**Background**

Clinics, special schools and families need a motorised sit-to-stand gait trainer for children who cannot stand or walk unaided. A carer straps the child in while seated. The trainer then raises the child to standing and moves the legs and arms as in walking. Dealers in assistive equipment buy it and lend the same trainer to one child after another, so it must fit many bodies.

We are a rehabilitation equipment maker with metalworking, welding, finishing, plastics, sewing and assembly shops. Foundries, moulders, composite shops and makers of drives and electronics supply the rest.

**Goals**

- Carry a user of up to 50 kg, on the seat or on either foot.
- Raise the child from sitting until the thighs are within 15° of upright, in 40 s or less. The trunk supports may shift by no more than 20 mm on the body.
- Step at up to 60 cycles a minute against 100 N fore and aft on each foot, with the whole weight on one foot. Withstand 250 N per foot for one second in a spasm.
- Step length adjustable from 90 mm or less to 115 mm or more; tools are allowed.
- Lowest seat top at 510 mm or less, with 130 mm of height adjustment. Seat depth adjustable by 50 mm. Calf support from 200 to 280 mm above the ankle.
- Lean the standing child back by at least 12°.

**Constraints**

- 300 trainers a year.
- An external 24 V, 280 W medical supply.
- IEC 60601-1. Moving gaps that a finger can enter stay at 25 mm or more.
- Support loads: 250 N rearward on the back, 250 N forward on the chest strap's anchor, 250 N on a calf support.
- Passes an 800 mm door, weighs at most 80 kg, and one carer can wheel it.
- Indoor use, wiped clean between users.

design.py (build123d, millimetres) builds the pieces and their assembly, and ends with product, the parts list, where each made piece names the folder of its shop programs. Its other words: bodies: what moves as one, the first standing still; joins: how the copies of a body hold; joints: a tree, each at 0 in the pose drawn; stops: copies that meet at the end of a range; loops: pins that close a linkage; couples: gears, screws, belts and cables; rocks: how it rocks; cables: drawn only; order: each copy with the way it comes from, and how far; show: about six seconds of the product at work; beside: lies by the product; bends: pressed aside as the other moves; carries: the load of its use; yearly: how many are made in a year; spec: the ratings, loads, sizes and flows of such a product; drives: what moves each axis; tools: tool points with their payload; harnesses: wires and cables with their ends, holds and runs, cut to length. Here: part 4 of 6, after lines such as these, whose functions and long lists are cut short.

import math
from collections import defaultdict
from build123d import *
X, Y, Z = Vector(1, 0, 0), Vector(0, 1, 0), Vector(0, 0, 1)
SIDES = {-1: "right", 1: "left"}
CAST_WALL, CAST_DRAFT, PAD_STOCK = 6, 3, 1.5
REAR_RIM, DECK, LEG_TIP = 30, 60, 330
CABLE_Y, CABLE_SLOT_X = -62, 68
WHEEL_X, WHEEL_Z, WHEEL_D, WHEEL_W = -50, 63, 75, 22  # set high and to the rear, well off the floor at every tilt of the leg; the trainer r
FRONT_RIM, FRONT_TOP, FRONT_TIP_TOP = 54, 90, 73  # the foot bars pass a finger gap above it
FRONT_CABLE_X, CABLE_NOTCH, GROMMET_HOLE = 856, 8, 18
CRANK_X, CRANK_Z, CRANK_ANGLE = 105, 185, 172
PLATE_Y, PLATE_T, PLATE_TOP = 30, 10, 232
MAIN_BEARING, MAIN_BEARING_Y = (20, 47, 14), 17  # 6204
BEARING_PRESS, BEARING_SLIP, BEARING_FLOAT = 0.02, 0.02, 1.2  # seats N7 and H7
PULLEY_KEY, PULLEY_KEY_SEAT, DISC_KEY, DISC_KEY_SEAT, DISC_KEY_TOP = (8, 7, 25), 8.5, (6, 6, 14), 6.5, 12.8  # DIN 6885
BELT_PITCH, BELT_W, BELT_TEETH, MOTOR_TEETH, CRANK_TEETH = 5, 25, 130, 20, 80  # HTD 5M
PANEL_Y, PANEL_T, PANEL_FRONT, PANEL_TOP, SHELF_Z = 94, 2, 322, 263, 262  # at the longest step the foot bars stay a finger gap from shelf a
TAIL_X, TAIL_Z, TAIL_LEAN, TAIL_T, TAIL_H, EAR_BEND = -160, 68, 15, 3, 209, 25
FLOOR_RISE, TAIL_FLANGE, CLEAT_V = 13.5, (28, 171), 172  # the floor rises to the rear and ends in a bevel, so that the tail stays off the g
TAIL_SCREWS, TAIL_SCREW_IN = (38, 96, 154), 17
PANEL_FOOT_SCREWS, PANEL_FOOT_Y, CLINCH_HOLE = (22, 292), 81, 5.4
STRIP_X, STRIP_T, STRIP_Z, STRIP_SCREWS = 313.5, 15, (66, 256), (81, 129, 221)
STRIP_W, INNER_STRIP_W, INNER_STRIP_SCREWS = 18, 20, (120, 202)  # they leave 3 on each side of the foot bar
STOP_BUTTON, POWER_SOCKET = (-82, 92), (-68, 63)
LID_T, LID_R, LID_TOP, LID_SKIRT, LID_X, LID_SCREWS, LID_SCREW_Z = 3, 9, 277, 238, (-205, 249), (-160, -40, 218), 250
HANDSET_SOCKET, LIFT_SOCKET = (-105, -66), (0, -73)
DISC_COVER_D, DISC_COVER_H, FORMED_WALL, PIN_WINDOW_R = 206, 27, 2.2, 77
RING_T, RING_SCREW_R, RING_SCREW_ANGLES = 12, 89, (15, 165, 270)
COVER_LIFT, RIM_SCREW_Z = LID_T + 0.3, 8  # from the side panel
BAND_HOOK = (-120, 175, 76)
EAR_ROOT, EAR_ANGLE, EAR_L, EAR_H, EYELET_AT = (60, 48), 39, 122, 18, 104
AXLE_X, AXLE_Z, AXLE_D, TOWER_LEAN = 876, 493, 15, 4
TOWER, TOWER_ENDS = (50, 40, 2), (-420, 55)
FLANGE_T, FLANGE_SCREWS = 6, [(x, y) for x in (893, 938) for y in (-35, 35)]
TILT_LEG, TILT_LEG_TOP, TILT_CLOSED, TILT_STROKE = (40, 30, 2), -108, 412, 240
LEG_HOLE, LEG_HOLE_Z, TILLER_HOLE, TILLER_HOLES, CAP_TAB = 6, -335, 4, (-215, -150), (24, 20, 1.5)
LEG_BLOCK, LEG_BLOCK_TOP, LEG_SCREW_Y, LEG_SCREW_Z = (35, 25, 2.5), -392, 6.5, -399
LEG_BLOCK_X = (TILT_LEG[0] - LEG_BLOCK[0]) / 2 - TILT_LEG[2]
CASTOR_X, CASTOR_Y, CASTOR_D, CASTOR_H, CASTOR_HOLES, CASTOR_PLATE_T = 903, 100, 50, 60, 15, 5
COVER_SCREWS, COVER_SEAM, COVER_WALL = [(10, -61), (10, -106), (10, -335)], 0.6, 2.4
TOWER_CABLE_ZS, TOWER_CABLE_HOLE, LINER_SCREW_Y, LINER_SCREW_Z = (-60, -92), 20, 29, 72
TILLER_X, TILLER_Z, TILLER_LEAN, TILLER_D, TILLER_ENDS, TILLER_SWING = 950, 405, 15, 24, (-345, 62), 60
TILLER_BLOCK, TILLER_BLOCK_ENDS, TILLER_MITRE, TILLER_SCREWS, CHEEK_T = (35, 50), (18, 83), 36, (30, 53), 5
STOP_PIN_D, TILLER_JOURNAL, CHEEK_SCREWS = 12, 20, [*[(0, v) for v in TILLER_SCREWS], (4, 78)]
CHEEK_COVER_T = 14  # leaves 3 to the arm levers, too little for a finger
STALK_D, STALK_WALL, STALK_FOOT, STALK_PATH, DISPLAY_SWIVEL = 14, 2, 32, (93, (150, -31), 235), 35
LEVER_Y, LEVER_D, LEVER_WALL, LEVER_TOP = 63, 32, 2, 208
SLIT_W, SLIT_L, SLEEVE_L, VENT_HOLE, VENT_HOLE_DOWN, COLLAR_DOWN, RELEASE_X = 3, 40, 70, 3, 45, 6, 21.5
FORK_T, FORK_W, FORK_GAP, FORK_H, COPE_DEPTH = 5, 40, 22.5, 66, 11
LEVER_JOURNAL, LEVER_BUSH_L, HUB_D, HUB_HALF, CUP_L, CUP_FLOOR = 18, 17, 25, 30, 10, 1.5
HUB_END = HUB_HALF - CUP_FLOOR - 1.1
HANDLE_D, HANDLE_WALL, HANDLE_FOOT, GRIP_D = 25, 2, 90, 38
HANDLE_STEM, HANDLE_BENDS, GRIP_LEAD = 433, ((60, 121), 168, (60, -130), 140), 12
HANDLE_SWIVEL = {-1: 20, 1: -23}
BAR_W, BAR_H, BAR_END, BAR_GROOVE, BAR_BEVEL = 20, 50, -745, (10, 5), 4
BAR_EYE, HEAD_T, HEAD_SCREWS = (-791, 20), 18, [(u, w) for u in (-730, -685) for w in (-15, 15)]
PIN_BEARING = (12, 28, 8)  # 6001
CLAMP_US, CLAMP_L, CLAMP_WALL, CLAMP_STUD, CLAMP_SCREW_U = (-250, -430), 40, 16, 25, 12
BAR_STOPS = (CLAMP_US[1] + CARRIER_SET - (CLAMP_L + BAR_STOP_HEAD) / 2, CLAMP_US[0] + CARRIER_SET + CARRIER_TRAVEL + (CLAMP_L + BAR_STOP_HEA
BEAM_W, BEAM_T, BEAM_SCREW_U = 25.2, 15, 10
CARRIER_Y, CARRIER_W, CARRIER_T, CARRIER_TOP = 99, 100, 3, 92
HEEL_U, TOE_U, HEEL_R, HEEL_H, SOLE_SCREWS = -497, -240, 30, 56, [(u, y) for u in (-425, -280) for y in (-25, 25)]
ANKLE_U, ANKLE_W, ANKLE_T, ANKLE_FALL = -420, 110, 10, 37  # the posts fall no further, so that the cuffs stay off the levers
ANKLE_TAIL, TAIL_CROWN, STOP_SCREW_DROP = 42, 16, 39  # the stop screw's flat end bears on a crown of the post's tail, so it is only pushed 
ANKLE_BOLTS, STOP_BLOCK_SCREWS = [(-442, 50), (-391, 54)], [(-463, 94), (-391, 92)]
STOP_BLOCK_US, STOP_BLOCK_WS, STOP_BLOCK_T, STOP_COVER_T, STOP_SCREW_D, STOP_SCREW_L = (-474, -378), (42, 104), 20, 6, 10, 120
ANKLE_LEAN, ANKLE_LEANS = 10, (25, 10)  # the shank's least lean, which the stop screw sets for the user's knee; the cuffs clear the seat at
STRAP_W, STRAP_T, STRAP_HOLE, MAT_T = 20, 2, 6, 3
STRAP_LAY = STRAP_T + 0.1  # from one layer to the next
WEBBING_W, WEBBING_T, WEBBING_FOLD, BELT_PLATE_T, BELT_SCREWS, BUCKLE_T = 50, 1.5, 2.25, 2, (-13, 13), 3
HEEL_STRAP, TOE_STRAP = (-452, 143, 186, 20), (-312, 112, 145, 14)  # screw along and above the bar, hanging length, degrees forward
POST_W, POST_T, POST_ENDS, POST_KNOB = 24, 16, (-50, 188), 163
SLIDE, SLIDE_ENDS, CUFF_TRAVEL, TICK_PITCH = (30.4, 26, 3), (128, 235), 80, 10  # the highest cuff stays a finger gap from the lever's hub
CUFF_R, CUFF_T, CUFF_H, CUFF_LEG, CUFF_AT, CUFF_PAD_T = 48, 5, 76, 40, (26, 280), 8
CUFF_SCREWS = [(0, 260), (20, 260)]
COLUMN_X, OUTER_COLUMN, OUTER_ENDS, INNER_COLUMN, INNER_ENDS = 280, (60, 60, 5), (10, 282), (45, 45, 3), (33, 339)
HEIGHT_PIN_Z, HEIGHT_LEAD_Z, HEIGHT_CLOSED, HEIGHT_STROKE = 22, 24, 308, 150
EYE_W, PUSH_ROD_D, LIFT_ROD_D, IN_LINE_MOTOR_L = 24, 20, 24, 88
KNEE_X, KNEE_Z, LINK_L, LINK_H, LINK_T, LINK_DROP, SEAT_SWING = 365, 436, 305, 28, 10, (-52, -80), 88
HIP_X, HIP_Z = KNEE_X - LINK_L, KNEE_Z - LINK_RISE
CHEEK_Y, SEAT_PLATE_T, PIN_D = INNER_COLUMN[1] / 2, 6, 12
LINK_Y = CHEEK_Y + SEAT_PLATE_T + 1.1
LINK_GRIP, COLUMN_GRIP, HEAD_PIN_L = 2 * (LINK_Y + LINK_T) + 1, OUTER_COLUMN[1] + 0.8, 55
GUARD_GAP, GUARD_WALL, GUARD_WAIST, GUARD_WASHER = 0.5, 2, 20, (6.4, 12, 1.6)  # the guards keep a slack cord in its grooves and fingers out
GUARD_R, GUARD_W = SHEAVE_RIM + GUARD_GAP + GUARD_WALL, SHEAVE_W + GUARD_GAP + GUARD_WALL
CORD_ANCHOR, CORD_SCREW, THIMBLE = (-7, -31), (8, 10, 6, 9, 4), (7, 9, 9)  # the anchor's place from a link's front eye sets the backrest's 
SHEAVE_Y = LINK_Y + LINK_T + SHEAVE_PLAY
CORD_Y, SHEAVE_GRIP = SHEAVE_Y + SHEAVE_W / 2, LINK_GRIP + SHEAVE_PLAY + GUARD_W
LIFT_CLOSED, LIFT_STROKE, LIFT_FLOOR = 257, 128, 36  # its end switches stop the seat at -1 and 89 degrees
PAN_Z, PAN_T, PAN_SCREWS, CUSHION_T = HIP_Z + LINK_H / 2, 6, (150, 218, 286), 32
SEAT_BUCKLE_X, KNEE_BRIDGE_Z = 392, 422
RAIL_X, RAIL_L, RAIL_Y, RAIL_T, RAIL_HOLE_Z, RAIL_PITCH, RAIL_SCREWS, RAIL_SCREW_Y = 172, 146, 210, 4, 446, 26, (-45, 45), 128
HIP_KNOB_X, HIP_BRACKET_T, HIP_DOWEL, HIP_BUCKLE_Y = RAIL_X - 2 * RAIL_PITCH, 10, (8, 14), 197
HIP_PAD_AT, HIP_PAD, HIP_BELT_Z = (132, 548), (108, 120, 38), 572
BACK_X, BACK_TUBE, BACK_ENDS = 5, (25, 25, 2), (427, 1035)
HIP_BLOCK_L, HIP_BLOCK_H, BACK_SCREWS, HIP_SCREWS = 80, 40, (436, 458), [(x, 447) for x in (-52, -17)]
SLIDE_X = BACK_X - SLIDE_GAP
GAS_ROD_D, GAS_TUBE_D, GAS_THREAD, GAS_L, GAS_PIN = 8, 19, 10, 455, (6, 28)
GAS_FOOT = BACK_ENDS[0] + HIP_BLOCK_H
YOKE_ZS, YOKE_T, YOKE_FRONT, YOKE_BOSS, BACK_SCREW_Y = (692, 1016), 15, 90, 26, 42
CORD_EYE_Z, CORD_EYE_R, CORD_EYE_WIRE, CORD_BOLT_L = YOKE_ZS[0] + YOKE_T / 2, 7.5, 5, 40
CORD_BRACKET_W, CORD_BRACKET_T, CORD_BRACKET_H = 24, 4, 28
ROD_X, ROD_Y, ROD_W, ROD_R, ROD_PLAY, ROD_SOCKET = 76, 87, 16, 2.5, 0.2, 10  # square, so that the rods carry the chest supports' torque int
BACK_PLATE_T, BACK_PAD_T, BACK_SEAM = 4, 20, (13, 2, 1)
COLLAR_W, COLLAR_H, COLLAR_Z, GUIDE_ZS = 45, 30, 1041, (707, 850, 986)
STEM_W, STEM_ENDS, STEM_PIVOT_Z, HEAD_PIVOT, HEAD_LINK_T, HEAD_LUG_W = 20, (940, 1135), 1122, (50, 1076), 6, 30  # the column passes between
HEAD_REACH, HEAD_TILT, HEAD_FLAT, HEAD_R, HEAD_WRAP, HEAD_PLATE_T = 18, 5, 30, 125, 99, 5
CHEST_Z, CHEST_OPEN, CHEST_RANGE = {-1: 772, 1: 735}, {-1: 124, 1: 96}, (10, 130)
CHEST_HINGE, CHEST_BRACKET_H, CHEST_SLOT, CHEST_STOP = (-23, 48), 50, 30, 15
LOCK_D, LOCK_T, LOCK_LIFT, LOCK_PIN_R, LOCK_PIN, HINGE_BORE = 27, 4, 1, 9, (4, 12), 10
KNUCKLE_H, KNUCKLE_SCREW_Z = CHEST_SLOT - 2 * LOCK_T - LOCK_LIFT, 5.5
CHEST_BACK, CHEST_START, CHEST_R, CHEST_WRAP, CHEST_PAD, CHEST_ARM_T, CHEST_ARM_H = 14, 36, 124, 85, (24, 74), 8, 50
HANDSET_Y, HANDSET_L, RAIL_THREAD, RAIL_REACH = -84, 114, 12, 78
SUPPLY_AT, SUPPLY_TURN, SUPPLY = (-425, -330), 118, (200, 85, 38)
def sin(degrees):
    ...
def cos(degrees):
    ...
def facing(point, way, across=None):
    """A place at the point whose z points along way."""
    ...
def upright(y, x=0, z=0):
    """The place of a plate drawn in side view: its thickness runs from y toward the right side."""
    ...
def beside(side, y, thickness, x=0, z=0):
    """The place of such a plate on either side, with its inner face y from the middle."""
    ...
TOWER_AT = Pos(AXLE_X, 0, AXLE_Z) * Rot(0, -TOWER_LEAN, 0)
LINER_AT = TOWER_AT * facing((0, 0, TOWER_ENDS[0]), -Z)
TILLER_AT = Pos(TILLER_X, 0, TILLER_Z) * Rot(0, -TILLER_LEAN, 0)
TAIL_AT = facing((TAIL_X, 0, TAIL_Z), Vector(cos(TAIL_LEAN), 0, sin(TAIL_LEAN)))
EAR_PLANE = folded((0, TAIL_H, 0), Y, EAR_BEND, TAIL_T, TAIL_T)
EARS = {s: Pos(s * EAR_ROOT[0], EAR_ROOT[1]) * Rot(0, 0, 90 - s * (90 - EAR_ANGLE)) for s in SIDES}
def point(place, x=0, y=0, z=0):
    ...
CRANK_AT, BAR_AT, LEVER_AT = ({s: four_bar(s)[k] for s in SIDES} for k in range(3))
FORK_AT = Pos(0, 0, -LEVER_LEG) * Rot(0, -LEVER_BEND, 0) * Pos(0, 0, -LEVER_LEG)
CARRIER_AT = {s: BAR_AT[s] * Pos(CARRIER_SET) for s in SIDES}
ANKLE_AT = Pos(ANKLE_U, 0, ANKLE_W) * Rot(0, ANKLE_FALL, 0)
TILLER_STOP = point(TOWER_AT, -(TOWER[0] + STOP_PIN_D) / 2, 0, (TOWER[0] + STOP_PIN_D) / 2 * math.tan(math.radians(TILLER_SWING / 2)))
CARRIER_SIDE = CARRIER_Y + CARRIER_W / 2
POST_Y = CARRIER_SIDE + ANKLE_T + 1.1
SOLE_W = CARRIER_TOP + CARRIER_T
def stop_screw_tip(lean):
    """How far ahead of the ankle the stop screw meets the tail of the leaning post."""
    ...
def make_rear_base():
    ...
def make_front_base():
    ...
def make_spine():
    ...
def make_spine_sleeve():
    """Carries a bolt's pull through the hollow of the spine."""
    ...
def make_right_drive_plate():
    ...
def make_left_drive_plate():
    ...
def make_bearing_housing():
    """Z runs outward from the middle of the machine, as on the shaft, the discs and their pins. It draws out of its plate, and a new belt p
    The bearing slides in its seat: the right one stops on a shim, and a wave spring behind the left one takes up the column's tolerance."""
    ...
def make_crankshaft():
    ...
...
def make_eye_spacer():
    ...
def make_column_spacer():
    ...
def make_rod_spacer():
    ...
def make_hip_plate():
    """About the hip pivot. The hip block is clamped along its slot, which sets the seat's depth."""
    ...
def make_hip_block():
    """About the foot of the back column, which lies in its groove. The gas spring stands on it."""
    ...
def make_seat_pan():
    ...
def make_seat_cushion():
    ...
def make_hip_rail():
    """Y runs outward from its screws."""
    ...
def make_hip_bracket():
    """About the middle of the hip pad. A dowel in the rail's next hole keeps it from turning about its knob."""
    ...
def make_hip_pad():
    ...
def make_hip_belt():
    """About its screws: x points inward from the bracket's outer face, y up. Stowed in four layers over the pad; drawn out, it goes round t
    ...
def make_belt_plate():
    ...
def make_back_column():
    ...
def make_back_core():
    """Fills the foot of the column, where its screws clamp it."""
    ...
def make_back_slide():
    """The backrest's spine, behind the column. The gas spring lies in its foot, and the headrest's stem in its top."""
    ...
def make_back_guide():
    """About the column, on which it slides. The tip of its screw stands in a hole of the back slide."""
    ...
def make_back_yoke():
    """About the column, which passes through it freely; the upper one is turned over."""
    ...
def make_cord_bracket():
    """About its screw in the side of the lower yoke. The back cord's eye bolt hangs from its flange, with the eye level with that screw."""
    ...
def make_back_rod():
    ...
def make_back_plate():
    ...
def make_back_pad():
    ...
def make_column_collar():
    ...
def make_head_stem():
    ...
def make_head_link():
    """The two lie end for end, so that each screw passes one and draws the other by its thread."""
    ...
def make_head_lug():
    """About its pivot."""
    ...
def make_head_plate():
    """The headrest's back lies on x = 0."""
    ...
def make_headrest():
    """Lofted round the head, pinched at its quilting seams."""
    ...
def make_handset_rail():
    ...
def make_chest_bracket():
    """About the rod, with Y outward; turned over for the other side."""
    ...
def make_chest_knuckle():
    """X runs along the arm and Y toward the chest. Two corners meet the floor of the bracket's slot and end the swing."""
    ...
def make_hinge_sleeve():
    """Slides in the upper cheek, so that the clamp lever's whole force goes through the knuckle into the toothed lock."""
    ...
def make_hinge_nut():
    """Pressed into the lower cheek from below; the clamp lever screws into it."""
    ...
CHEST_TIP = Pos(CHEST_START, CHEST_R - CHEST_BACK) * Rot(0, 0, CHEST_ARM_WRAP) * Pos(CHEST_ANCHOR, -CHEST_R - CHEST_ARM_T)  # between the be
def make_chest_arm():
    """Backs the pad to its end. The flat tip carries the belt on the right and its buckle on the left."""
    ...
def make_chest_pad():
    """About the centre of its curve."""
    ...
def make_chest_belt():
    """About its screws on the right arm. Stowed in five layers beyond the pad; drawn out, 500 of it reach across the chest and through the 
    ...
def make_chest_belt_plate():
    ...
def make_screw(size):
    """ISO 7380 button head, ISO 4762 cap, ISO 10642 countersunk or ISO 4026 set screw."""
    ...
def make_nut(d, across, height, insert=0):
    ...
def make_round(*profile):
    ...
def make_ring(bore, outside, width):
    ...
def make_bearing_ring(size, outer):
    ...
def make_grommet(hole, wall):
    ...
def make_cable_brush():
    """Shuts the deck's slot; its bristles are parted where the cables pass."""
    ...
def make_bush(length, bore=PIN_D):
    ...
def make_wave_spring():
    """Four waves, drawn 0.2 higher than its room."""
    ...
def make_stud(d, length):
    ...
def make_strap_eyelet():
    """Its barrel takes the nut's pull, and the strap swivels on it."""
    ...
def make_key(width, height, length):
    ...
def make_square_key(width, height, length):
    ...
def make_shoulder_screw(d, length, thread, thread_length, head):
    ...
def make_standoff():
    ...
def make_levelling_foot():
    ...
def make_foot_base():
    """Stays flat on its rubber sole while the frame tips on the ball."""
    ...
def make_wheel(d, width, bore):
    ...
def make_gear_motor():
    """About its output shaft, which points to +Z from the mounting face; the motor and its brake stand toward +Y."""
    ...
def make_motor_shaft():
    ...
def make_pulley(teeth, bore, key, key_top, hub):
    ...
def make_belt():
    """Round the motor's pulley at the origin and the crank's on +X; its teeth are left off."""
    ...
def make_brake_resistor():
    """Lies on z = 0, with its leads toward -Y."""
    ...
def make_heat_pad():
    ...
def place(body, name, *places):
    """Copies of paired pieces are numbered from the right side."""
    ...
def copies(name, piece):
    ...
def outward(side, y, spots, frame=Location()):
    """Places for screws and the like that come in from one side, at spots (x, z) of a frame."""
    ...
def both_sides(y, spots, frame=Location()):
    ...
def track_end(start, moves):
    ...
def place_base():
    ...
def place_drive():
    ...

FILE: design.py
def place_tie_mounts():
    """The cables run along each mount's x."""
    place("frame", "Tie mount", *[TOWER_AT * facing((-TOWER[0] / 2, 0, z), -X, -Z) for z in (-175, -290)])
    place("frame", "Tie mount", *[facing((x, y, DECK - CAST_WALL), -Z, -X) for x, y in ((250, -72), (130, CABLE_Y))], facing((17, CABLE_Y, DECK), Z, -X))
    place("frame", "Tie mount", facing((-22, -PLATE_Y, 138), Y, -X))


def place_housing():
    frame = lambda name, *places: place("frame", name, *places)
    skin, ears = PANEL_Y + PANEL_T, TAIL_AT * Location(EAR_PLANE)
    frame("Right panel", beside(-1, PANEL_Y, PANEL_T))
    frame("Left panel", beside(1, PANEL_Y, PANEL_T))
    frame("Rear panel", TAIL_AT)
    for s in SIDES:
        frame("Clinch nut", *[facing((x, s * PANEL_Y, LID_SCREW_Z), Y * -s) for x in LID_SCREWS])
        frame("Panel foot screw", *[Pos(x, s * PANEL_FOOT_Y, DECK + PANEL_T) for x in PANEL_FOOT_SCREWS])
        frame("Tail nut", *[TAIL_AT * facing((s * (PANEL_Y - TAIL_T), v, TAIL_SCREW_IN), X * -s) for v in TAIL_SCREWS])
        frame(f"{SIDES[s].title()} slot brush", Pos())
        ring = facing((CRANK_X, s * skin, CRANK_Z), Y * s, X * -s)
        frame("Cover ring", ring)
        for name in ("Disc cover", "Cover back"):
            frame(name, ring * Pos(0, 0, COVER_LIFT))
        frame("Rim screw", *[ring * facing((a * (DISC_COVER_D / 2 + 0.1), 0, RIM_SCREW_Z), X * a) for a in SIDES])
        frame("Band hook", Pos(BAND_HOOK[0], s * BAND_HOOK[1], BAND_HOOK[2]) * Rot(0, 90, 0))
    frame("Rear panel screw", *both_sides(skin, [(p.X, p.Z) for p in (point(TAIL_AT, 0, v, TAIL_SCREW_IN) for v in TAIL_SCREWS)]))
    frame("Slot strip", *[Pos(STRIP_X, s * (PANEL_Y - STRIP_W / 2), STRIP_Z[0]) for s in SIDES])
    frame("Strip screw", *both_sides(skin, [(STRIP_X, z) for z in STRIP_SCREWS]))
    frame("Lid", Pos(0, 0, LID_TOP - LID_T))
    frame("Lid screw", *both_sides(skin + LID_T, [(x, LID_SCREW_Z) for x in LID_SCREWS]))
    studs = [(CRANK_X + RING_SCREW_R * cos(a), CRANK_Z + RING_SCREW_R * sin(a)) for a in RING_SCREW_ANGLES]
    frame("Ring stud", *both_sides(PANEL_Y, studs))
    frame("Ring nut", *both_sides(skin + RING_T, studs))
    frame("Ear cover", *[ears * ear * Pos(0, 0, TAIL_T) for ear in EARS.values()])
    frame("Eyelet", *[ears * ear * Pos(EYELET_AT, 0, TAIL_T + EAR_H) for ear in EARS.values()])
    frame("Band roller", *[ears * ear * Pos(0, 0, TAIL_T + 0.2) for ear in EARS.values()])
    frame("Ear screw", *[ears * ear * facing((u, 0, 0), -Z) for ear in EARS.values() for u in (0, EAR_L)])
    cleat = TAIL_AT * facing((0, CLEAT_V, 0), -Z)
    frame("Band cleat", cleat)
    frame("Tail nut", *[cleat * facing((0, s * 13.5, -TAIL_T), -Z) for s in SIDES])
    frame("Cleat screw", *[cleat * Pos(0, s * 13.5, 4) for s in SIDES])
    for name in ("Stop button", "Stop button head"):
        frame(name, *outward(-1, skin, [STOP_BUTTON]))
    frame("Stop button nut", facing((STOP_BUTTON[0], -PANEL_Y, STOP_BUTTON[1]), Y))
    for name in ("Power socket", "Power plug"):
        frame(name, *outward(-1, skin, [POWER_SOCKET]))
    for name in ("Handset socket", "Handset plug"):
        frame(name, Pos(*HANDSET_SOCKET, LID_TOP))
    for name in ("Lift socket", "Lift plug"):
        frame(name, Pos(*LIFT_SOCKET, LID_TOP))
    frame("Panel nut", facing((POWER_SOCKET[0], -PANEL_Y, POWER_SOCKET[1]), Y), *[facing((x, y, LID_TOP - LID_T), -Z) for x, y in (HANDSET_SOCKET, LIFT_SOCKET)])
    frame("Power supply", Pos(*SUPPLY_AT) * Rot(0, 0, SUPPLY_TURN))


BRACKET_AT = TOWER_AT * track_end((0, STALK_FOOT), STALK_PATH) * Rot(0, 0, DISPLAY_SWIVEL)
DISPLAY_AT = BRACKET_AT * facing((-10, 0, -10), -X, -Y)


def place_tower():
    frame = lambda name, *places: place("frame", name, *places)
    axle, wall, cheek = [(AXLE_X, AXLE_Z)], TOWER[1] / 2, TILLER_BLOCK[1] / 2
    frame("Tower", TOWER_AT)
    frame("Tower flange", Pos(0, 0, FRONT_TOP - CAST_WALL - FLANGE_T))
    frame("Flange screw", *[Pos(x, y, FRONT_TOP) for x, y in FLANGE_SCREWS])
    frame("Leg liner", LINER_AT)
    frame("Liner screw", *[facing((x, y, LINER_SCREW_Z), -Z) for x, y in liner_screws()])
    frame("Tower grommet", *[TOWER_AT * facing((-TOWER[0] / 2, 0, z), -X) for z in TOWER_CABLE_ZS])
    frame("Tower cap", TOWER_AT * Pos(0, 0, TOWER_ENDS[1]))
    frame("Cap screw", TOWER_AT * facing((TOWER[0] / 2 + CAP_TAB[2], 0, TOWER_ENDS[1] - 10), X))
    frame("Right tower cover", upright(-COVER_SEAM / 2, *axle[0]))
    frame("Left tower cover", facing((AXLE_X, COVER_SEAM / 2, AXLE_Z), Y, -X))
    frame("Cover screw", *both_sides(wall + COVER_WALL, COVER_SCREWS, TOWER_AT))
    frame("Lever axle", upright(0, *axle[0]))
    frame("Axle spacer", *both_sides(wall, axle))
    frame("Bearing spacer", *both_sides(LEVER_Y, axle))
    frame("Axle cap", *both_sides(LEVER_Y + HUB_HALF, axle))
    frame("Axle screw", *both_sides(LEVER_Y + HUB_HALF + 6.5, axle))
    frame("Display stalk", TOWER_AT)
    frame("Display bracket", BRACKET_AT)
    frame("Bracket screw", BRACKET_AT * facing((STALK_D / 2 + 8, 0, -10), X))
    frame("Display", DISPLAY_AT)
    frame("Display screen", DISPLAY_AT)
    frame("Display screw", *[DISPLAY_AT * facing((s * 18, 0, -5), -Z) for s in SIDES])
    frame("Tilt actuator", TOWER_AT * Rot(180, 0, 0))
    place("tilt leg", "Tilt leg", TOWER_AT)
    place("tilt leg", "Tilt actuator rod", TOWER_AT * Rot(180, 0, 90))
    place("tilt leg", "Leg block", TOWER_AT)
    place("tilt leg", "Leg pin", TOWER_AT * facing((LEG_BLOCK_X - LEG_BLOCK[0] / 2, 0, -TILT_CLOSED), X))
    place("tilt leg", "Leg screw", *[TOWER_AT * facing((TILT_LEG[0] / 2, s * LEG_SCREW_Y, LEG_SCREW_Z), X) for s in SIDES])
    place("tilt leg", "Castor plate", Pos(0, 0, CASTOR_H))
    for s, side in SIDES.items():
        place("tilt leg", "Castor fork", Pos(CASTOR_X, s * CASTOR_Y, CASTOR_H))
        place("tilt leg", "Castor screw", *[Pos(CASTOR_X + a * CASTOR_HOLES, s * CASTOR_Y, CASTOR_H + CASTOR_PLATE_T) for a in SIDES])
        place(f"{side} castor", "Castor wheel", *outward(s, CASTOR_Y, [(CASTOR_X, CASTOR_D / 2)]))
    place("tiller", "Tiller cheek", *[beside(s, cheek, CHEEK_T, *axle[0]) for s in SIDES])
    place("tiller", "Cheek cover", *[beside(s, cheek + CHEEK_T, CHEEK_COVER_T, *axle[0]) for s in SIDES])
    place("tiller", "Tiller block", TILLER_AT)
    place("tiller", "Tiller tube", TILLER_AT)
    place("tiller", "Tiller grip", TILLER_AT * facing((0, 0, TILLER_ENDS[0]), -Z))
    place("tiller", "Tiller screw", *both_sides(cheek + CHEEK_T, CHEEK_SCREWS, TILLER_AT))
    place("tiller", "Tiller stop pin", upright(cheek + CHEEK_T, TILLER_STOP.X, TILLER_STOP.Z))


def place_lever(s):
    at = LEVER_AT[s]
    lever = lambda name, *places: place(f"{SIDES[s]} lever", name, *[at * p for p in places])
    ends = lambda y, frame=Location(): [frame * facing((0, way * y, 0), Y * way) for way in (-s, s)]
    lever("Lever tube", Pos())
    lever("Lever fork", FORK_AT * facing((0, 0, FORK_H), -Z))
    lever("Lever hub", upright(0))
    lever("Lever bush", *ends(HUB_END))
    place("frame", "Bearing cup", *ends(HUB_HALF, at))
    lever("Fork pin", FORK_AT * facing((0, 0, 0), Y * s))
    lever("Fork screw", *ends(FORK_GAP / 2 + FORK_T, FORK_AT))
    lever("Handle sleeve", Pos(0, 0, LEVER_TOP))
    lever("Handle clamp", Pos(0, 0, LEVER_TOP - COLLAR_DOWN))
    lever("Quick release", upright(-13, -RELEASE_X, LEVER_TOP - COLLAR_DOWN))
    swivel = Rot(0, 0, HANDLE_SWIVEL[s])
    lever("Handle", swivel)
    lever("Handle grip", swivel)
    lever("Handle plug", swivel * track_end((0, HANDLE_FOOT), (HANDLE_STEM, *HANDLE_BENDS)))


def place_bar(s):
    side = SIDES[s]
    bar = lambda name, *places: place(f"{side} bar", name, *[BAR_AT[s] * p for p in places])
    bar("Foot bar", Pos(0, s * LEVER_Y))
    bar("Bar bush", *[facing((0, s * LEVER_Y + way * BAR_W / 2, 0), Y * way) for way in SIDES])
    bar(f"{side.title()} bar head", facing((BAR_EYE[0], s * (LEVER_Y + BAR_W / 2), BAR_EYE[1]), Y * s, X * -s))
    bar("Head screw", *outward(s, LEVER_Y + BAR_W / 2 + HEAD_T - 7, HEAD_SCREWS))
    bar("Bar stop screw", *[Pos(u, s * LEVER_Y, BAR_H / 2) for u in BAR_STOPS])


def place_carrier(s):
    side, y, seat = SIDES[s], s * CARRIER_Y, BEAM_W + BEAM_T - 5
    carrier = lambda name, *places: place(f"{side} carrier", name, *[CARRIER_AT[s] * p for p in places])
    turned = Rot(0, 0, 90 - 90 * s)
    beam_screws = lambda u: [(u + a * BEAM_SCREW_U, seat) for a in SIDES]
    for u in CLAMP_US:
        carrier("Bar clamp", Pos(u, s * LEVER_Y) * turned)
        carrier("Cross beam", Pos(u, y, BEAM_W) * turned)
        carrier("Clamp screw", *[Pos(u + a, s * (LEVER_Y + b), BEAM_W + BEAM_T) for a, b in clamp_screws() if b > 0])
        carrier("Short clamp screw", *[Pos(u + a, s * (LEVER_Y + b), BEAM_W + BEAM_T - 10) for a, b in clamp_screws() if b < 0])
        carrier("Black knob", *[Pos(u, s * LEVER_Y) * turned * facing(tip + way * CLAMP_STUD, way) for tip, way in clamp_knobs()])
        carrier("Carrier screw", *[facing((a, s * (CARRIER_SIDE - CARRIER_W), w), Y * -s) for a, w in beam_screws(u)])
    carrier("Carrier screw", *outward(s, CARRIER_SIDE, beam_screws(CLAMP_US[0])))
    carrier("Foot carrier", Pos(0, y, CARRIER_TOP - CARRIER_T))
    carrier("Footplate", Pos(0, y, CARRIER_TOP))
    carrier("Footplate screw", *[Pos(u, y + b, SOLE_W) for u, b in SOLE_SCREWS])
    carrier("Footplate nut", *[facing((u, y + b, CARRIER_TOP - CARRIER_T), -Z) for u, b in SOLE_SCREWS])
    carrier("Heel cup", facing((HEEL_U, y, SOLE_W), X))
    carrier("Sole mat", Pos(0, y, SOLE_W))
    for name, (u, w, hang, swing) in (("Heel", HEEL_STRAP), ("Toe", TOE_STRAP)):
        strap = facing((u, s * CARRIER_SIDE, w), Vector(cos(swing), 0, sin(swing)) * s, Y * s)
        carrier(f"{name} strap", strap)
        carrier(f"{name} loop tape", strap)
        carrier("Foot hook tape", strap * Pos(0, HEEL_STRAP[2] - hang))
        carrier("Strap eyelet", *outward(s, CARRIER_SIDE, [(u, w)]))
        carrier("Strap screw", facing((u, s * (CARRIER_SIDE - CARRIER_T), w), Y * -s))
        carrier("Strap nut", *outward(s, CARRIER_SIDE + STRAP_T + STRAP_LAY + 1, [(u, w)]))
    face = CARRIER_SIDE + ANKLE_T
    carrier("Ankle plate", beside(s, CARRIER_SIDE, ANKLE_T))
    carrier("Ankle plate screw", *outward(s, face, beam_screws(CLAMP_US[1])))
    carrier("Ankle plate nut", *[facing((u, s * (CARRIER_SIDE - CARRIER_T), w), Y * -s) for u, w in ANKLE_BOLTS])
    carrier("Ankle screw", *outward(s, face, [(ANKLE_U, ANKLE_W)]))
    carrier("Stop block", beside(s, face, STOP_BLOCK_T))
    carrier("Stop cover", beside(s, face + STOP_BLOCK_T, STOP_COVER_T))
    carrier("Stop block screw", *outward(s, face + STOP_BLOCK_T + STOP_COVER_T, STOP_BLOCK_SCREWS))
    carrier("Stop block bolt", *outward(s, face + STOP_BLOCK_T + STOP_COVER_T, ANKLE_BOLTS))
    for name in ("Stop knob", "Stop knob cap"):
        place(f"{side} stop screw", name, CARRIER_AT[s] * facing((ANKLE_U + stop_screw_tip(ANKLE_LEAN) + STOP_SCREW_L, s * (face + STOP_BLOCK_T / 2), ANKLE_W - STOP_SCREW_DROP), X))


def place_calf(s):
    calf, cuff = (lambda name, *places, body=body: place(f"{SIDES[s]} {body}", name, *[CARRIER_AT[s] * ANKLE_AT * p for p in places]) for body in ("calf post", "cuff"))
    back, middle = POST_Y + POST_T + SLIDE[2], Pos(CUFF_AT[0], s * CARRIER_Y, CUFF_AT[1])
    calf("Calf post", Pos(0, s * (POST_Y + POST_T / 2)))
    calf("Ankle bush", *[facing((0, s * (POST_Y + POST_T / 2) + way * POST_T / 2, 0), Y * way) for way in SIDES])
    cuff("Calf slide", Pos(0, s * back) * Rot(0, 0, 90 + 90 * s))
    for name in ("Cuff knob", "Cuff knob cap"):
        cuff(name, *outward(s, back, [(0, POST_KNOB)]))
    cuff("Cuff block", facing((0, s * (CARRIER_Y + CUFF_R), 0), Y * s, X * -s))
    cuff("Cuff shell", middle)
    cuff("Cuff screw", *[facing((n, s * (CARRIER_Y + CUFF_R - CUFF_T), a), Y * -s) for n, a in CUFF_SCREWS])
    cuff("Cuff pad", middle)
    for name in ("Cuff strap", "Cuff loop tape", "Cuff hook tape"):
        cuff(name, middle * Pos(0, 0, 8) * Rot(90 + 90 * s, 0, 0))


LOWER_KNEE, LOWER_HIP = ((x + LINK_DROP[0], z + LINK_DROP[1]) for x, z in ((KNEE_X, KNEE_Z), (HIP_X, HIP_Z)))
CORD_END = (KNEE_X + CORD_ANCHOR[0], KNEE_Z + CORD_ANCHOR[1])
LIFT_SPAN = Vector(HIP_X - LOWER_KNEE[0], 0, HIP_Z - LOWER_KNEE[1])
LIFT_AT = facing((LOWER_KNEE[0], 0, LOWER_KNEE[1]), LIFT_SPAN.normalized(), Y.cross(LIFT_SPAN))


def place_seat():
    top_pin = [(COLUMN_X, HEIGHT_PIN_Z + HEIGHT_CLOSED)]
    place("frame", "Outer column", Pos(COLUMN_X))
    place("frame", "Column grommet", facing((COLUMN_X - OUTER_COLUMN[0] / 2, 0, HEIGHT_LEAD_Z), -X))
    place("frame", "Column liner", *[Pos(COLUMN_X, 0, OUTER_ENDS[1]) * Rot(0, 0, quarter) for quarter in range(0, 360, 90)])
    place("frame", "Height actuator", Pos(COLUMN_X, 0, HEIGHT_PIN_Z))
    place("frame", "Column pin", upright(0, COLUMN_X, HEIGHT_PIN_Z))
    place("frame", "Column spacer", *both_sides(EYE_W / 2 + 0.1, [(COLUMN_X, HEIGHT_PIN_Z)]))
    place("frame", "Column clip", *both_sides(COLUMN_GRIP / 2, [(COLUMN_X, HEIGHT_PIN_Z)]))
    place("seat column", "Inner column", Pos(COLUMN_X))
    place("seat column", "Height actuator rod", Pos(COLUMN_X, 0, HEIGHT_PIN_Z))
    place("seat column", "Head pin", upright(HEAD_PIN_L / 2, *top_pin[0]))
    place("seat column", "Rod spacer", *both_sides(PUSH_ROD_D / 2 + 0.1, top_pin))
    place("seat column", "Knee plate", *[beside(s, CHEEK_Y, SEAT_PLATE_T, KNEE_X, KNEE_Z) for s in SIDES])
    place("seat column", "Knee bridge", Pos(0, 0, KNEE_BRIDGE_Z))
    place("seat column", "Seat buckle", Pos(SEAT_BUCKLE_X, 0, KNEE_BRIDGE_Z + SEAT_PLATE_T))
    place("seat column", "Buckle screw", Pos(SEAT_BUCKLE_X, 0, KNEE_BRIDGE_Z + SEAT_PLATE_T + 4))
    for body, pivot, sheave in (("seat column", LOWER_KNEE, True), ("back", LOWER_HIP, True), ("seat column", (KNEE_X, KNEE_Z), False), ("back", (HIP_X, HIP_Z), True)):
        more = SHEAVE_GRIP - LINK_GRIP if sheave else 0
        place(body, "Sheave pin" if sheave else "Link pin", upright(more / 2, *pivot))
        place(body, "Link clip", *outward(-1, LINK_GRIP / 2, [pivot]), *outward(1, LINK_GRIP / 2 + more, [pivot]))
        if sheave:
            place(body, "Cord sheave", *outward(1, SHEAVE_Y, [pivot]))
    place("back", "Hip cord guard", beside(1, SHEAVE_Y, GUARD_W, HIP_X, HIP_Z))
    place("lower links", "Knee cord guard", beside(1, SHEAVE_Y, GUARD_W, *LOWER_KNEE))
    for name, out in (("Guard washer", 0), ("Guard screw", GUARD_WASHER[2])):
        place("lower links", name, *outward(1, SHEAVE_Y + GUARD_W + out, [(CORD_END[0] + LINK_DROP[0], CORD_END[1] + LINK_DROP[1])]))
    place("seat", "Cord screw", *outward(1, LINK_Y + LINK_T, [CORD_END]))
    place("seat", "Cord thimble", *outward(1, SHEAVE_Y, [CORD_END]))
    for body, (x, z) in (("lower links", LOWER_HIP), ("seat", (HIP_X, HIP_Z))):
        place(body, "Seat link", *[beside(s, LINK_Y, LINK_T, x, z) for s in SIDES])
        place(body, "Link bush", *[facing((x + along, s * LINK_Y, z + up), Y * -s) for s in SIDES for along, up in link_eyes()])
    for body, pivot in (("seat column", LOWER_KNEE), ("back", (HIP_X, HIP_Z))):
        place(body, "Eye spacer", *both_sides(EYE_W / 2 + 0.1, [pivot]))
    place("lift actuator", "Lift actuator", LIFT_AT)
    place("lift rod", "Lift actuator rod", LIFT_AT * Pos(0, 0, LIFT_SPAN.length - LIFT_CLOSED))
    seat = lambda name, *places: place("seat", name, *places)
    seat("Seat pan", Pos(0, 0, PAN_Z))
    seat("Pan screw", *[Pos(x, s * (LINK_Y + LINK_T / 2), PAN_Z + PAN_T) for s in SIDES for x in PAN_SCREWS])
    seat("Seat cushion", Pos(0, 0, PAN_Z + PAN_T))
    seat("Hip rail", *[Pos(RAIL_X, s * RAIL_SCREW_Y, PAN_Z - RAIL_T) * Rot(0, 0, 90 - 90 * s) for s in SIDES])
    seat("Rail screw", *[facing((RAIL_X + a, s * RAIL_SCREW_Y, PAN_Z - RAIL_T), -Z) for s in SIDES for a in RAIL_SCREWS])
    seat("Hip bracket", upright(HIP_BRACKET_T - RAIL_Y, *HIP_PAD_AT))
    seat("Hip pad", facing((HIP_PAD_AT[0], HIP_BRACKET_T - RAIL_Y, HIP_PAD_AT[1]), Y))
    seat("Hip dowel", *outward(-1, RAIL_Y - HIP_BRACKET_T, [(HIP_KNOB_X + RAIL_PITCH, RAIL_HOLE_Z)]))
    seat("Hip belt", facing((HIP_PAD_AT[0], -RAIL_Y, HIP_BELT_Z), X))
    seat("Belt buckle", Pos(HIP_PAD_AT[0], HIP_BUCKLE_Y, PAN_Z) * Rot(0, 0, -90))
    seat("Hip buckle screw", *[Pos(HIP_PAD_AT[0] + a, HIP_BUCKLE_Y, PAN_Z + BUCKLE_T) for a in BELT_SCREWS])
    seat("Hip buckle nut", *[facing((HIP_PAD_AT[0] + a, HIP_BUCKLE_Y, PAN_Z - RAIL_T), -Z) for a in BELT_SCREWS])
    seat("Belt plate", upright(-RAIL_Y - WEBBING_T, HIP_PAD_AT[0], HIP_BELT_Z))
    seat("Belt screw", *outward(-1, RAIL_Y + WEBBING_T + BELT_PLATE_T, [(HIP_PAD_AT[0] + a, HIP_BELT_Z) for a in BELT_SCREWS]))
    for name in ("Hand knob", "Hand knob cap"):
        seat(name, *outward(-1, RAIL_Y + RAIL_T, [(HIP_KNOB_X, RAIL_HOLE_Z)]))

CHEST_AT = {s: Pos(BACK_X + ROD_X, s * ROD_Y, CHEST_Z[s]) * Rot(90 - 90 * s, 0, 0) for s in SIDES}


def place_back():
    column, back = (lambda name, *places, body=body: place(body, name, *places) for body in ("back column", "backrest"))
    front, rods = BACK_X + YOKE_FRONT, [(BACK_X + ROD_X, s * ROD_Y) for s in SIDES]
    place("back", "Hip plate", *[beside(s, CHEEK_Y, SEAT_PLATE_T, HIP_X, HIP_Z) for s in SIDES])
    for name in ("Hip block", "Back column", "Back core"):
        column(name, Pos(BACK_X, 0, BACK_ENDS[0]))
    column("Hip washer", *both_sides(CHEEK_Y + SEAT_PLATE_T, HIP_SCREWS))
    column("Hip screw", *both_sides(CHEEK_Y + SEAT_PLATE_T + 1.6, HIP_SCREWS))
    column("Back column screw", *[facing((BACK_X + BACK_TUBE[0] / 2, 0, z), X) for z in BACK_SCREWS])
    column("Column plug", Pos(BACK_X, 0, BACK_ENDS[1]))
    column("Gas spring rod", Pos(SLIDE_X, 0, GAS_FOOT))
    back("Gas spring", Pos(SLIDE_X, 0, GAS_FOOT))
    back("Gas spring pin", upright(GAS_PIN[1] / 2, SLIDE_X, GAS_FOOT + GAS_L))
    back("Back slide", Pos(SLIDE_X, 0, YOKE_ZS[0]))
    back("Back guide", *[Pos(BACK_X, 0, z) for z in GUIDE_ZS])
    back("Guide screw", *[facing((SLIDE_X - COLLAR_W / 2, 0, z + COLLAR_H / 2), -X) for z in GUIDE_ZS])
    back("Back yoke", Pos(BACK_X, 0, YOKE_ZS[0]), Pos(BACK_X, 0, YOKE_ZS[1] + YOKE_T) * Rot(180, 0, 0))
    back("Yoke set screw", *[facing((SLIDE_X - BACK_TUBE[0] / 2 - 10, 0, z + YOKE_T / 2), -X) for z in YOKE_ZS])
    back("Cord bracket", facing((SLIDE_X, YOKE_BOSS, CORD_EYE_Z), Y, -X))
    back("Cord bracket screw", *outward(1, YOKE_BOSS + CORD_BRACKET_T, [(SLIDE_X, CORD_EYE_Z)]))
    back("Cord eye bolt", Pos(SLIDE_X, CORD_Y, CORD_EYE_Z))
    back("Cord nut", *[facing((SLIDE_X, CORD_Y, CORD_EYE_Z + CORD_BRACKET_H + up), way) for up, way in ((0, -Z), (CORD_BRACKET_T, Z))])
    back("Back rod", *[Pos(x, y, (sum(YOKE_ZS) + YOKE_T) / 2) for x, y in rods])
    back("Rod screw", *[facing((x, y, z), way) for z, way in ((YOKE_ZS[0], -Z), (YOKE_ZS[1] + YOKE_T, Z)) for x, y in rods])
    back("Back plate", facing((front, 0, YOKE_ZS[0]), X))
    back("Back plate screw", *[facing((front + BACK_PLATE_T, s * BACK_SCREW_Y, z + YOKE_T / 2), X) for z in YOKE_ZS for s in SIDES])
    back("Back pad", facing((front + BACK_PLATE_T, 0, YOKE_ZS[0]), X))
    back("Column collar", Pos(SLIDE_X, 0, COLLAR_Z))
    for name in ("Hand knob", "Hand knob cap"):
        back(name, *outward(-1, STEM_W / 2 + 16, [(SLIDE_X, COLLAR_Z + COLLAR_H / 2)]))
    grip = HEAD_LUG_W / 2 + HEAD_LINK_T
    back("Head stem", Pos(SLIDE_X, 0, STEM_ENDS[0]))
    back("Head spacer", *both_sides(STEM_W / 2, [(SLIDE_X, STEM_PIVOT_Z)]))
    back("Head link", beside(-1, HEAD_LUG_W / 2, HEAD_LINK_T, *HEAD_PIVOT) * Rot(0, 0, 180), beside(1, HEAD_LUG_W / 2, HEAD_LINK_T, SLIDE_X, STEM_PIVOT_Z))
    head = Pos(HEAD_PIVOT[0], 0, HEAD_PIVOT[1]) * Rot(0, -HEAD_TILT, 0)
    back("Head lug", head)
    back("Head bolt", *outward(1, grip + 1.6, [HEAD_PIVOT]))
    back("Head washer", *outward(1, grip, [HEAD_PIVOT]))
    back("Head plate", head * Pos(HEAD_REACH))
    back("Head plate screw", *[head * facing((HEAD_REACH, s * 5, 0), X) for s in SIDES])
    back("Headrest", head * Pos(HEAD_REACH))
    back("Handset rail", *outward(-1, YOKE_BOSS, [(SLIDE_X, YOKE_ZS[1] + YOKE_T / 2)]))
    back("Handset", Pos(SLIDE_X, HANDSET_Y, YOKE_ZS[1] + YOKE_T / 2))
    for s, side in SIDES.items():
        back("Chest bracket", CHEST_AT[s])
        back("Thumb screw", CHEST_AT[s] * facing((ROD_W / 2 - 0.03 + 12, 0, 0), X))
        hinge = point(CHEST_AT[s], *CHEST_HINGE)
        floor = Pos(hinge - Z * CHEST_SLOT / 2)
        swung = floor * Pos(0, 0, 2 * LOCK_T) * Rot(0, 0, s * CHEST_OPEN[s])
        arm = swung * Pos(0, 0, KNUCKLE_H / 2) * Rot(90 + 90 * s, 0, 0)
        tip = lambda out, z=0, across=X: arm * CHEST_TIP * facing((0, -out, z), -Y, across)
        chest = lambda name, *places: place(f"{side} chest support", name, *places)
        back("Hinge nut", Pos(hinge - Z * CHEST_BRACKET_H / 2))
        back("Fixed lock ring", floor)
        back("Bracket dowel", *[floor * Pos(0, a * LOCK_PIN_R, LOCK_T - 1 - LOCK_PIN[1]) for a in SIDES])
        back("Hinge sleeve", swung * Pos(0, 0, KNUCKLE_H))
        for name in ("Clamp lever", "Clamp lever button"):
            back(name, Pos(hinge + Z * (CHEST_BRACKET_H / 2 + 1)) * Rot(0, 0, 90 if s < 0 else 240))
        chest("Turning lock ring", swung * Rot(180, 0, 0))
        chest("Knuckle dowel", *[swung * Pos(0, a * LOCK_PIN_R, 1 - LOCK_T) for a in SIDES])
        chest("Chest knuckle", arm)
        chest("Chest arm", arm)
        chest("Chest arm screw", *[arm * facing((20, -CHEST_BACK - CHEST_ARM_T, a * KNUCKLE_SCREW_Z), -Y) for a in SIDES])
        chest("Chest pad", arm * Pos(CHEST_START, CHEST_R - CHEST_BACK) * Rot(0, 0, -90))
        if s < 0:
            chest("Chest belt", arm * CHEST_TIP)
            chest("Chest belt plate", tip(WEBBING_T, across=Z))
        else:
            chest("Belt buckle", tip(0))
        chest("Chest belt screw", *[tip(WEBBING_T + BELT_PLATE_T if s < 0 else BUCKLE_T, a) for a in BELT_SCREWS])
    for name in ("Head lever", "Head lever button"):
        back(name, upright(-grip, SLIDE_X, STEM_PIVOT_Z) * Rot(0, 0, 20))


place_base()
place_drive()
place_tie_mounts()
place_housing()
place_tower()
for each_side in SIDES:
    place_lever(each_side)
    place_bar(each_side)
    place_carrier(each_side)
    place_calf(each_side)
place_seat()
place_back()

SCREWS = {
    "Rear spine bolt": "ISO7380 M8x50", "Front spine bolt": "ISO4762 M8x55", "Drive plate screw": "ISO4762 M5x25", "Column screw": "ISO7380 M5x16",
    "Housing screw": "ISO10642 M5x10", "Shaft screw": "ISO10642 M8x20", "Motor screw": "ISO4762 M6x20", "Pulley screw": "ISO4762 M4x10", "Board screw": "ISO7380 M3x6",
    "Panel foot screw": "ISO7380 M4x8", "Rear panel screw": "ISO7380 M4x8", "Strip screw": "ISO7380 M4x12", "Lid screw": "ISO7380 M4x8", "Inner strip screw": "ISO7380 M4x25",
    "Cleat screw": "ISO7380 M4x10", "Flange screw": "ISO7380 M6x12", "Rim screw": "ISO7380 M3x10", "Liner screw": "ISO7380 M4x10", "Axle screw": "ISO10642 M6x16",
    "Display screw": "ISO7380 M3x10", "Bracket screw": "ISO7380 M5x8", "Castor screw": "ISO7380 M5x10", "Tiller screw": "ISO7380 M6x25", "Fork screw": "ISO7380 M6x12", "Head screw": "ISO4762 M6x25",
    "Clamp screw": "ISO10642 M5x25", "Short clamp screw": "ISO10642 M5x14", "Carrier screw": "ISO7380 M5x12", "Footplate screw": "ISO10642 M4x12", "Strap screw": "ISO10642 M4x16",
    "Ankle plate screw": "ISO7380 M5x20", "Stop block screw": "ISO7380 M5x35", "Bar stop screw": "ISO4762 M5x10", "Cuff screw": "ISO10642 M5x12", "Pan screw": "ISO10642 M5x12",
    "Buckle screw": "ISO7380 M4x10", "Rail screw": "ISO7380 M5x10", "Belt screw": "ISO7380 M5x12", "Hip screw": "ISO7380 M8x25", "Back column screw": "ISO7380 M8x40",
    "Yoke set screw": "ISO4026 M8x10", "Rod screw": "ISO7380 M6x16", "Back plate screw": "ISO10642 M4x12", "Head bolt": "ISO7380 M6x45",
    "Head plate screw": "ISO10642 M4x10", "Chest arm screw": "ISO4762 M5x20", "Chest belt screw": "ISO7380 M5x10", "Hip buckle screw": "ISO7380 M5x16", "Leg screw": "ISO10642 M3x8",
    "Resistor screw": "ISO7380 M4x12", "Stop block bolt": "ISO7380 M5x50", "Guide screw": "ISO7380 M4x12", "Cord bracket screw": "ISO7380 M8x16", "Guard screw": "ISO7380 M6x20",
}


def screws(name):
    return copies(name, make_screw(SCREWS[name]))


if __name__ == "__main__":
    assembly = Compound(children=[
        *copies("Rear base", make_rear_base()),  # Rear base
        *copies("Front base", make_front_base()),  # Front base
        *copies("Spine", make_spine()),  # Spine
        *copies("Spine sleeve", make_spine_sleeve()),  # Spine sleeve
        *copies("Right drive plate", make_right_drive_plate()),  # Right drive plate
        *copies("Left drive plate", make_left_drive_plate()),  # Left drive plate
        *copies("Bearing housing", make_bearing_housing()),  # Bearing housing
        *copies("Crankshaft", make_crankshaft()),  # Crankshaft
        *copies("Crank disc", make_crank_disc()),  # Crank disc
        *copies("Shaft cap", make_shaft_cap()),  # Shaft cap
        *copies("Crank pin", make_crank_pin()),  # Crank pin
        *copies("Pin spacer", make_pin_spacer()),  # Pin spacer
        *copies("Control board", make_control_board()),  # Control board
        *copies("Right panel", make_right_panel()),  # Right panel
        *copies("Left panel", make_left_panel()),  # Left panel
        *copies("Rear panel", make_rear_panel()),  # Rear panel
        *copies("Lid", make_lid()),  # Lid
        *copies("Disc cover", make_disc_cover()),  # Disc cover
        *copies("Cover back", make_cover_back()),  # Cover back
        *copies("Cover ring", make_cover_ring()),  # Cover ring
        *copies("Slot strip", make_slot_strip()),  # Slot strip
        *copies("Inner slot strip", make_inner_slot_strip()),  # Inner slot strip
        *copies("Ear cover", make_ear_cover()),  # Ear cover
        *copies("Band roller", make_band_roller()),  # Band roller
        *copies("Tower", make_tower()),  # Tower
        *copies("Tower flange", make_tower_flange()),  # Tower flange
        *copies("Leg liner", make_leg_liner()),  # Leg liner
        *copies("Tower cap", make_tower_cap()),  # Tower cap
        *copies("Right tower cover", make_right_tower_cover()),  # Right tower cover
        *copies("Left tower cover", make_left_tower_cover()),  # Left tower cover
        *copies("Tilt leg", make_tilt_leg()),  # Tilt leg
        *copies("Leg block", make_leg_block()),  # Leg block
        *copies("Castor plate", make_castor_plate()),  # Castor plate
        *copies("Lever axle", make_lever_axle()),  # Lever axle
        *copies("Axle spacer", make_axle_spacer()),  # Axle spacer
        *copies("Bearing spacer", make_bearing_spacer()),  # Bearing spacer
        *copies("Axle cap", make_axle_cap()),  # Axle cap
        *copies("Tiller cheek", make_tiller_cheek()),  # Tiller cheek
        *copies("Cheek cover", make_cheek_cover()),  # Cheek cover
        *copies("Tiller block", make_tiller_block()),  # Tiller block
        *copies("Tiller tube", make_tiller_tube()),  # Tiller tube
        *copies("Display stalk", make_display_stalk()),  # Display stalk
        *copies("Display bracket", make_display_bracket()),  # Display bracket
        *copies("Lever tube", make_lever_tube()),  # Lever tube
        *copies("Lever fork", make_lever_fork()),  # Lever fork
        *copies("Lever hub", make_lever_hub()),  # Lever hub
        *copies("Bearing cup", make_bearing_cup()),  # Bearing cup
        *copies("Fork pin", make_fork_pin()),  # Fork pin
        *copies("Handle sleeve", make_handle_sleeve()),  # Handle sleeve
        *copies("Handle", make_handle()),  # Handle
        *copies("Foot bar", make_foot_bar()),  # Foot bar
        *copies("Right bar head", make_right_bar_head()),  # Right bar head
        *copies("Left bar head", make_left_bar_head()),  # Left bar head
        *copies("Bar clamp", make_bar_clamp()),  # Bar clamp
        *copies("Cross beam", make_cross_beam()),  # Cross beam
        *copies("Foot carrier", make_foot_carrier()),  # Foot carrier
        *copies("Footplate", make_footplate()),  # Footplate
        *copies("Heel cup", make_heel_cup()),  # Heel cup
        *copies("Sole mat", make_sole_mat()),  # Sole mat
        *copies("Heel strap", make_heel_strap()),  # Heel strap
        *copies("Toe strap", make_toe_strap()),  # Toe strap
        *copies("Ankle plate", make_ankle_plate()),  # Ankle plate
        *copies("Stop block", make_stop_block()),  # Stop block
        *copies("Stop cover", make_stop_cover()),  # Stop cover
        *copies("Calf post", make_calf_post()),  # Calf post
        *copies("Calf slide", make_calf_slide()),  # Calf slide
        *copies("Cuff block", make_cuff_block()),  # Cuff block
        *copies("Cuff shell", make_cuff_shell()),  # Cuff shell
        *copies("Cuff pad", make_cuff_pad()),  # Cuff pad
        *copies("Cuff strap", make_cuff_strap()),  # Cuff strap
        *copies("Outer column", make_outer_column()),  # Outer column
        *copies("Column liner", make_column_liner()),  # Column liner
        *copies("Inner column", make_inner_column()),  # Inner column
        *copies("Knee plate", make_knee_plate()),  # Knee plate
        *copies("Knee bridge", make_knee_bridge()),  # Knee bridge
        *copies("Seat link", make_seat_link()),  # Seat link
        *copies("Link pin", make_link_pin()),  # Link pin
        *copies("Column pin", make_column_pin()),  # Column pin
        *copies("Eye spacer", make_eye_spacer()),  # Eye spacer
        *copies("Column spacer", make_column_spacer()),  # Column spacer
        *copies("Rod spacer", make_rod_spacer()),  # Rod spacer
        *copies("Hip plate", make_hip_plate()),  # Hip plate
        *copies("Hip block", make_hip_block()),  # Hip block
        *copies("Seat pan", make_seat_pan()),  # Seat pan
        *copies("Seat cushion", make_seat_cushion()),  # Seat cushion
        *copies("Hip rail", make_hip_rail()),  # Hip rail
        *copies("Hip bracket", make_hip_bracket()),  # Hip bracket
        *copies("Hip pad", make_hip_pad()),  # Hip pad
        *copies("Hip belt", make_hip_belt()),  # Hip belt
        *copies("Belt plate", make_belt_plate()),  # Belt plate
        *copies("Back column", make_back_column()),  # Back column
        *copies("Back core", make_back_core()),  # Back core
        *copies("Back slide", make_back_slide()),  # Back slide
        *copies("Back guide", make_back_guide()),  # Back guide
        *copies("Sheave pin", make_sheave_pin()),  # Sheave pin
        *copies("Cord sheave", make_cord_sheave()),  # Cord sheave
        *copies("Hip cord guard", make_hip_cord_guard()),  # Hip cord guard
        *copies("Knee cord guard", make_knee_cord_guard()),  # Knee cord guard
        *copies("Cord bracket", make_cord_bracket()),  # Cord bracket
        *copies("Back yoke", make_back_yoke()),  # Back yoke
        *copies("Back rod", make_back_rod()),  # Back rod
        *copies("Back plate", make_back_plate()),  # Back plate
        *copies("Back pad", make_back_pad()),  # Back pad
        *copies("Column collar", make_column_collar()),  # Column collar
        *copies("Head stem", make_head_stem()),  # Head stem
        *copies("Head link", make_head_link()),  # Head link
        *copies("Head lug", make_head_lug()),  # Head lug
        *copies("Head plate", make_head_plate()),  # Head plate
        *copies("Headrest", make_headrest()),  # Headrest
        *copies("Handset rail", make_handset_rail()),  # Handset rail
        *copies("Chest bracket", make_chest_bracket()),  # Chest bracket
        *copies("Chest knuckle", make_chest_knuckle()),  # Chest knuckle
        *copies("Hinge sleeve", make_hinge_sleeve()),  # Hinge sleeve
        *copies("Hinge nut", make_hinge_nut()),  # Hinge nut
        *copies("Chest arm", make_chest_arm()),  # Chest arm
        *copies("Chest pad", make_chest_pad()),  # Chest pad
        *copies("Chest belt", make_chest_belt()),  # Chest belt
        *copies("Chest belt plate", make_chest_belt_plate()),  # Chest belt plate
        *copies("Spine nut", make_nut(8, 13, 6.8, 2.4)),  # Spine nut
        *copies("Foot nut", make_nut(8, 13, 6.8)),  # Foot nut
        *copies("Ring nut", make_nut(4, 7, 3.2, 1.8)),  # Ring nut
        *copies("Strap nut", make_nut(4, 7, 3.2, 1.8)),  # Strap nut
        *copies("Hip buckle nut", make_nut(5, 8, 4.7, 1.5)),  # Hip buckle nut
        *copies("Ring stud", make_stud(4, 20)),  # Ring stud
        *copies("Ankle plate nut", make_nut(5, 8, 4.7, 1.5)),  # Ankle plate nut
        *copies("Footplate nut", make_nut(4, 7, 3.2, 1.8)),  # Footplate nut
        *copies("Head washer", make_ring(6.4, 12, 1.6)),  # Head washer
        *copies("Strap eyelet", make_strap_eyelet()),  # Strap eyelet
        *copies("Sensor nut", make_nut(8, 13, 4)),  # Sensor nut
        *copies("Panel nut", make_nut(16, 19, 3)),  # Panel nut
        *copies("Levelling foot", make_levelling_foot()),  # Levelling foot
        *copies("Foot base", make_foot_base()),  # Foot base
        *copies("Wheel axle", make_shoulder_screw(10, WHEEL_W + 0.4, 8, 13, 4)),  # Wheel axle
        *copies("Rear wheel", make_wheel(WHEEL_D, WHEEL_W, 10.05)),  # Rear wheel
        *copies("Main bearing outer ring", make_bearing_ring(MAIN_BEARING, True)),  # Main bearing outer ring
        *copies("Main bearing inner ring", make_bearing_ring(MAIN_BEARING, False)),  # Main bearing inner ring
        *copies("Wave spring", make_wave_spring()),  # Wave spring
        *copies("Bearing shim", make_ring(40, 46.8, BEARING_FLOAT)),  # Bearing shim
        *copies("Pin bearing outer ring", make_bearing_ring(PIN_BEARING, True)),  # Pin bearing outer ring
        *copies("Pin bearing inner ring", make_bearing_ring(PIN_BEARING, False)),  # Pin bearing inner ring
        *copies("Lever bush", make_bush(LEVER_BUSH_L, LEVER_JOURNAL)),  # Lever bush
        *copies("Crank pulley", make_pulley(CRANK_TEETH, 25, 8, 15.8, 2 * MAIN_BEARING_Y)),  # Crank pulley
        *copies("Motor pulley", make_pulley(MOTOR_TEETH, 12, 4, 7.8, 28)),  # Motor pulley
        *copies("Pulley key", make_key(*PULLEY_KEY)),  # Pulley key
        *copies("Disc key", make_square_key(*DISC_KEY)),  # Disc key
        *copies("Gear motor", make_gear_motor()),  # Gear motor
        *copies("Motor shaft", make_motor_shaft()),  # Motor shaft
        *copies("Motor washer", make_ring(6.4, 12, 1.6)),  # Motor washer
        *copies("Pulley washer", make_ring(4.3, 20, 1.5)),  # Pulley washer
        *copies("Toothed belt", make_belt()),  # Toothed belt
        *copies("Index sensor", make_round((0, 0), (4, 0), (4, 22), (2.5, 22), (2.5, 26), (0, 26))),  # Index sensor
        *copies("Standoff", make_standoff()),  # Standoff
        *copies("Column grommet", make_grommet(GROMMET_HOLE, OUTER_COLUMN[2])),  # Column grommet
        *copies("Cable brush", make_cable_brush()),  # Cable brush
        *copies("Base grommet", make_grommet(GROMMET_HOLE, CAST_WALL)),  # Base grommet
        *copies("Tower grommet", make_grommet(TOWER_CABLE_HOLE, TOWER[2])),  # Tower grommet
        *copies("Heat pad", make_heat_pad()),  # Heat pad
        *copies("Brake resistor", make_brake_resistor()),  # Brake resistor
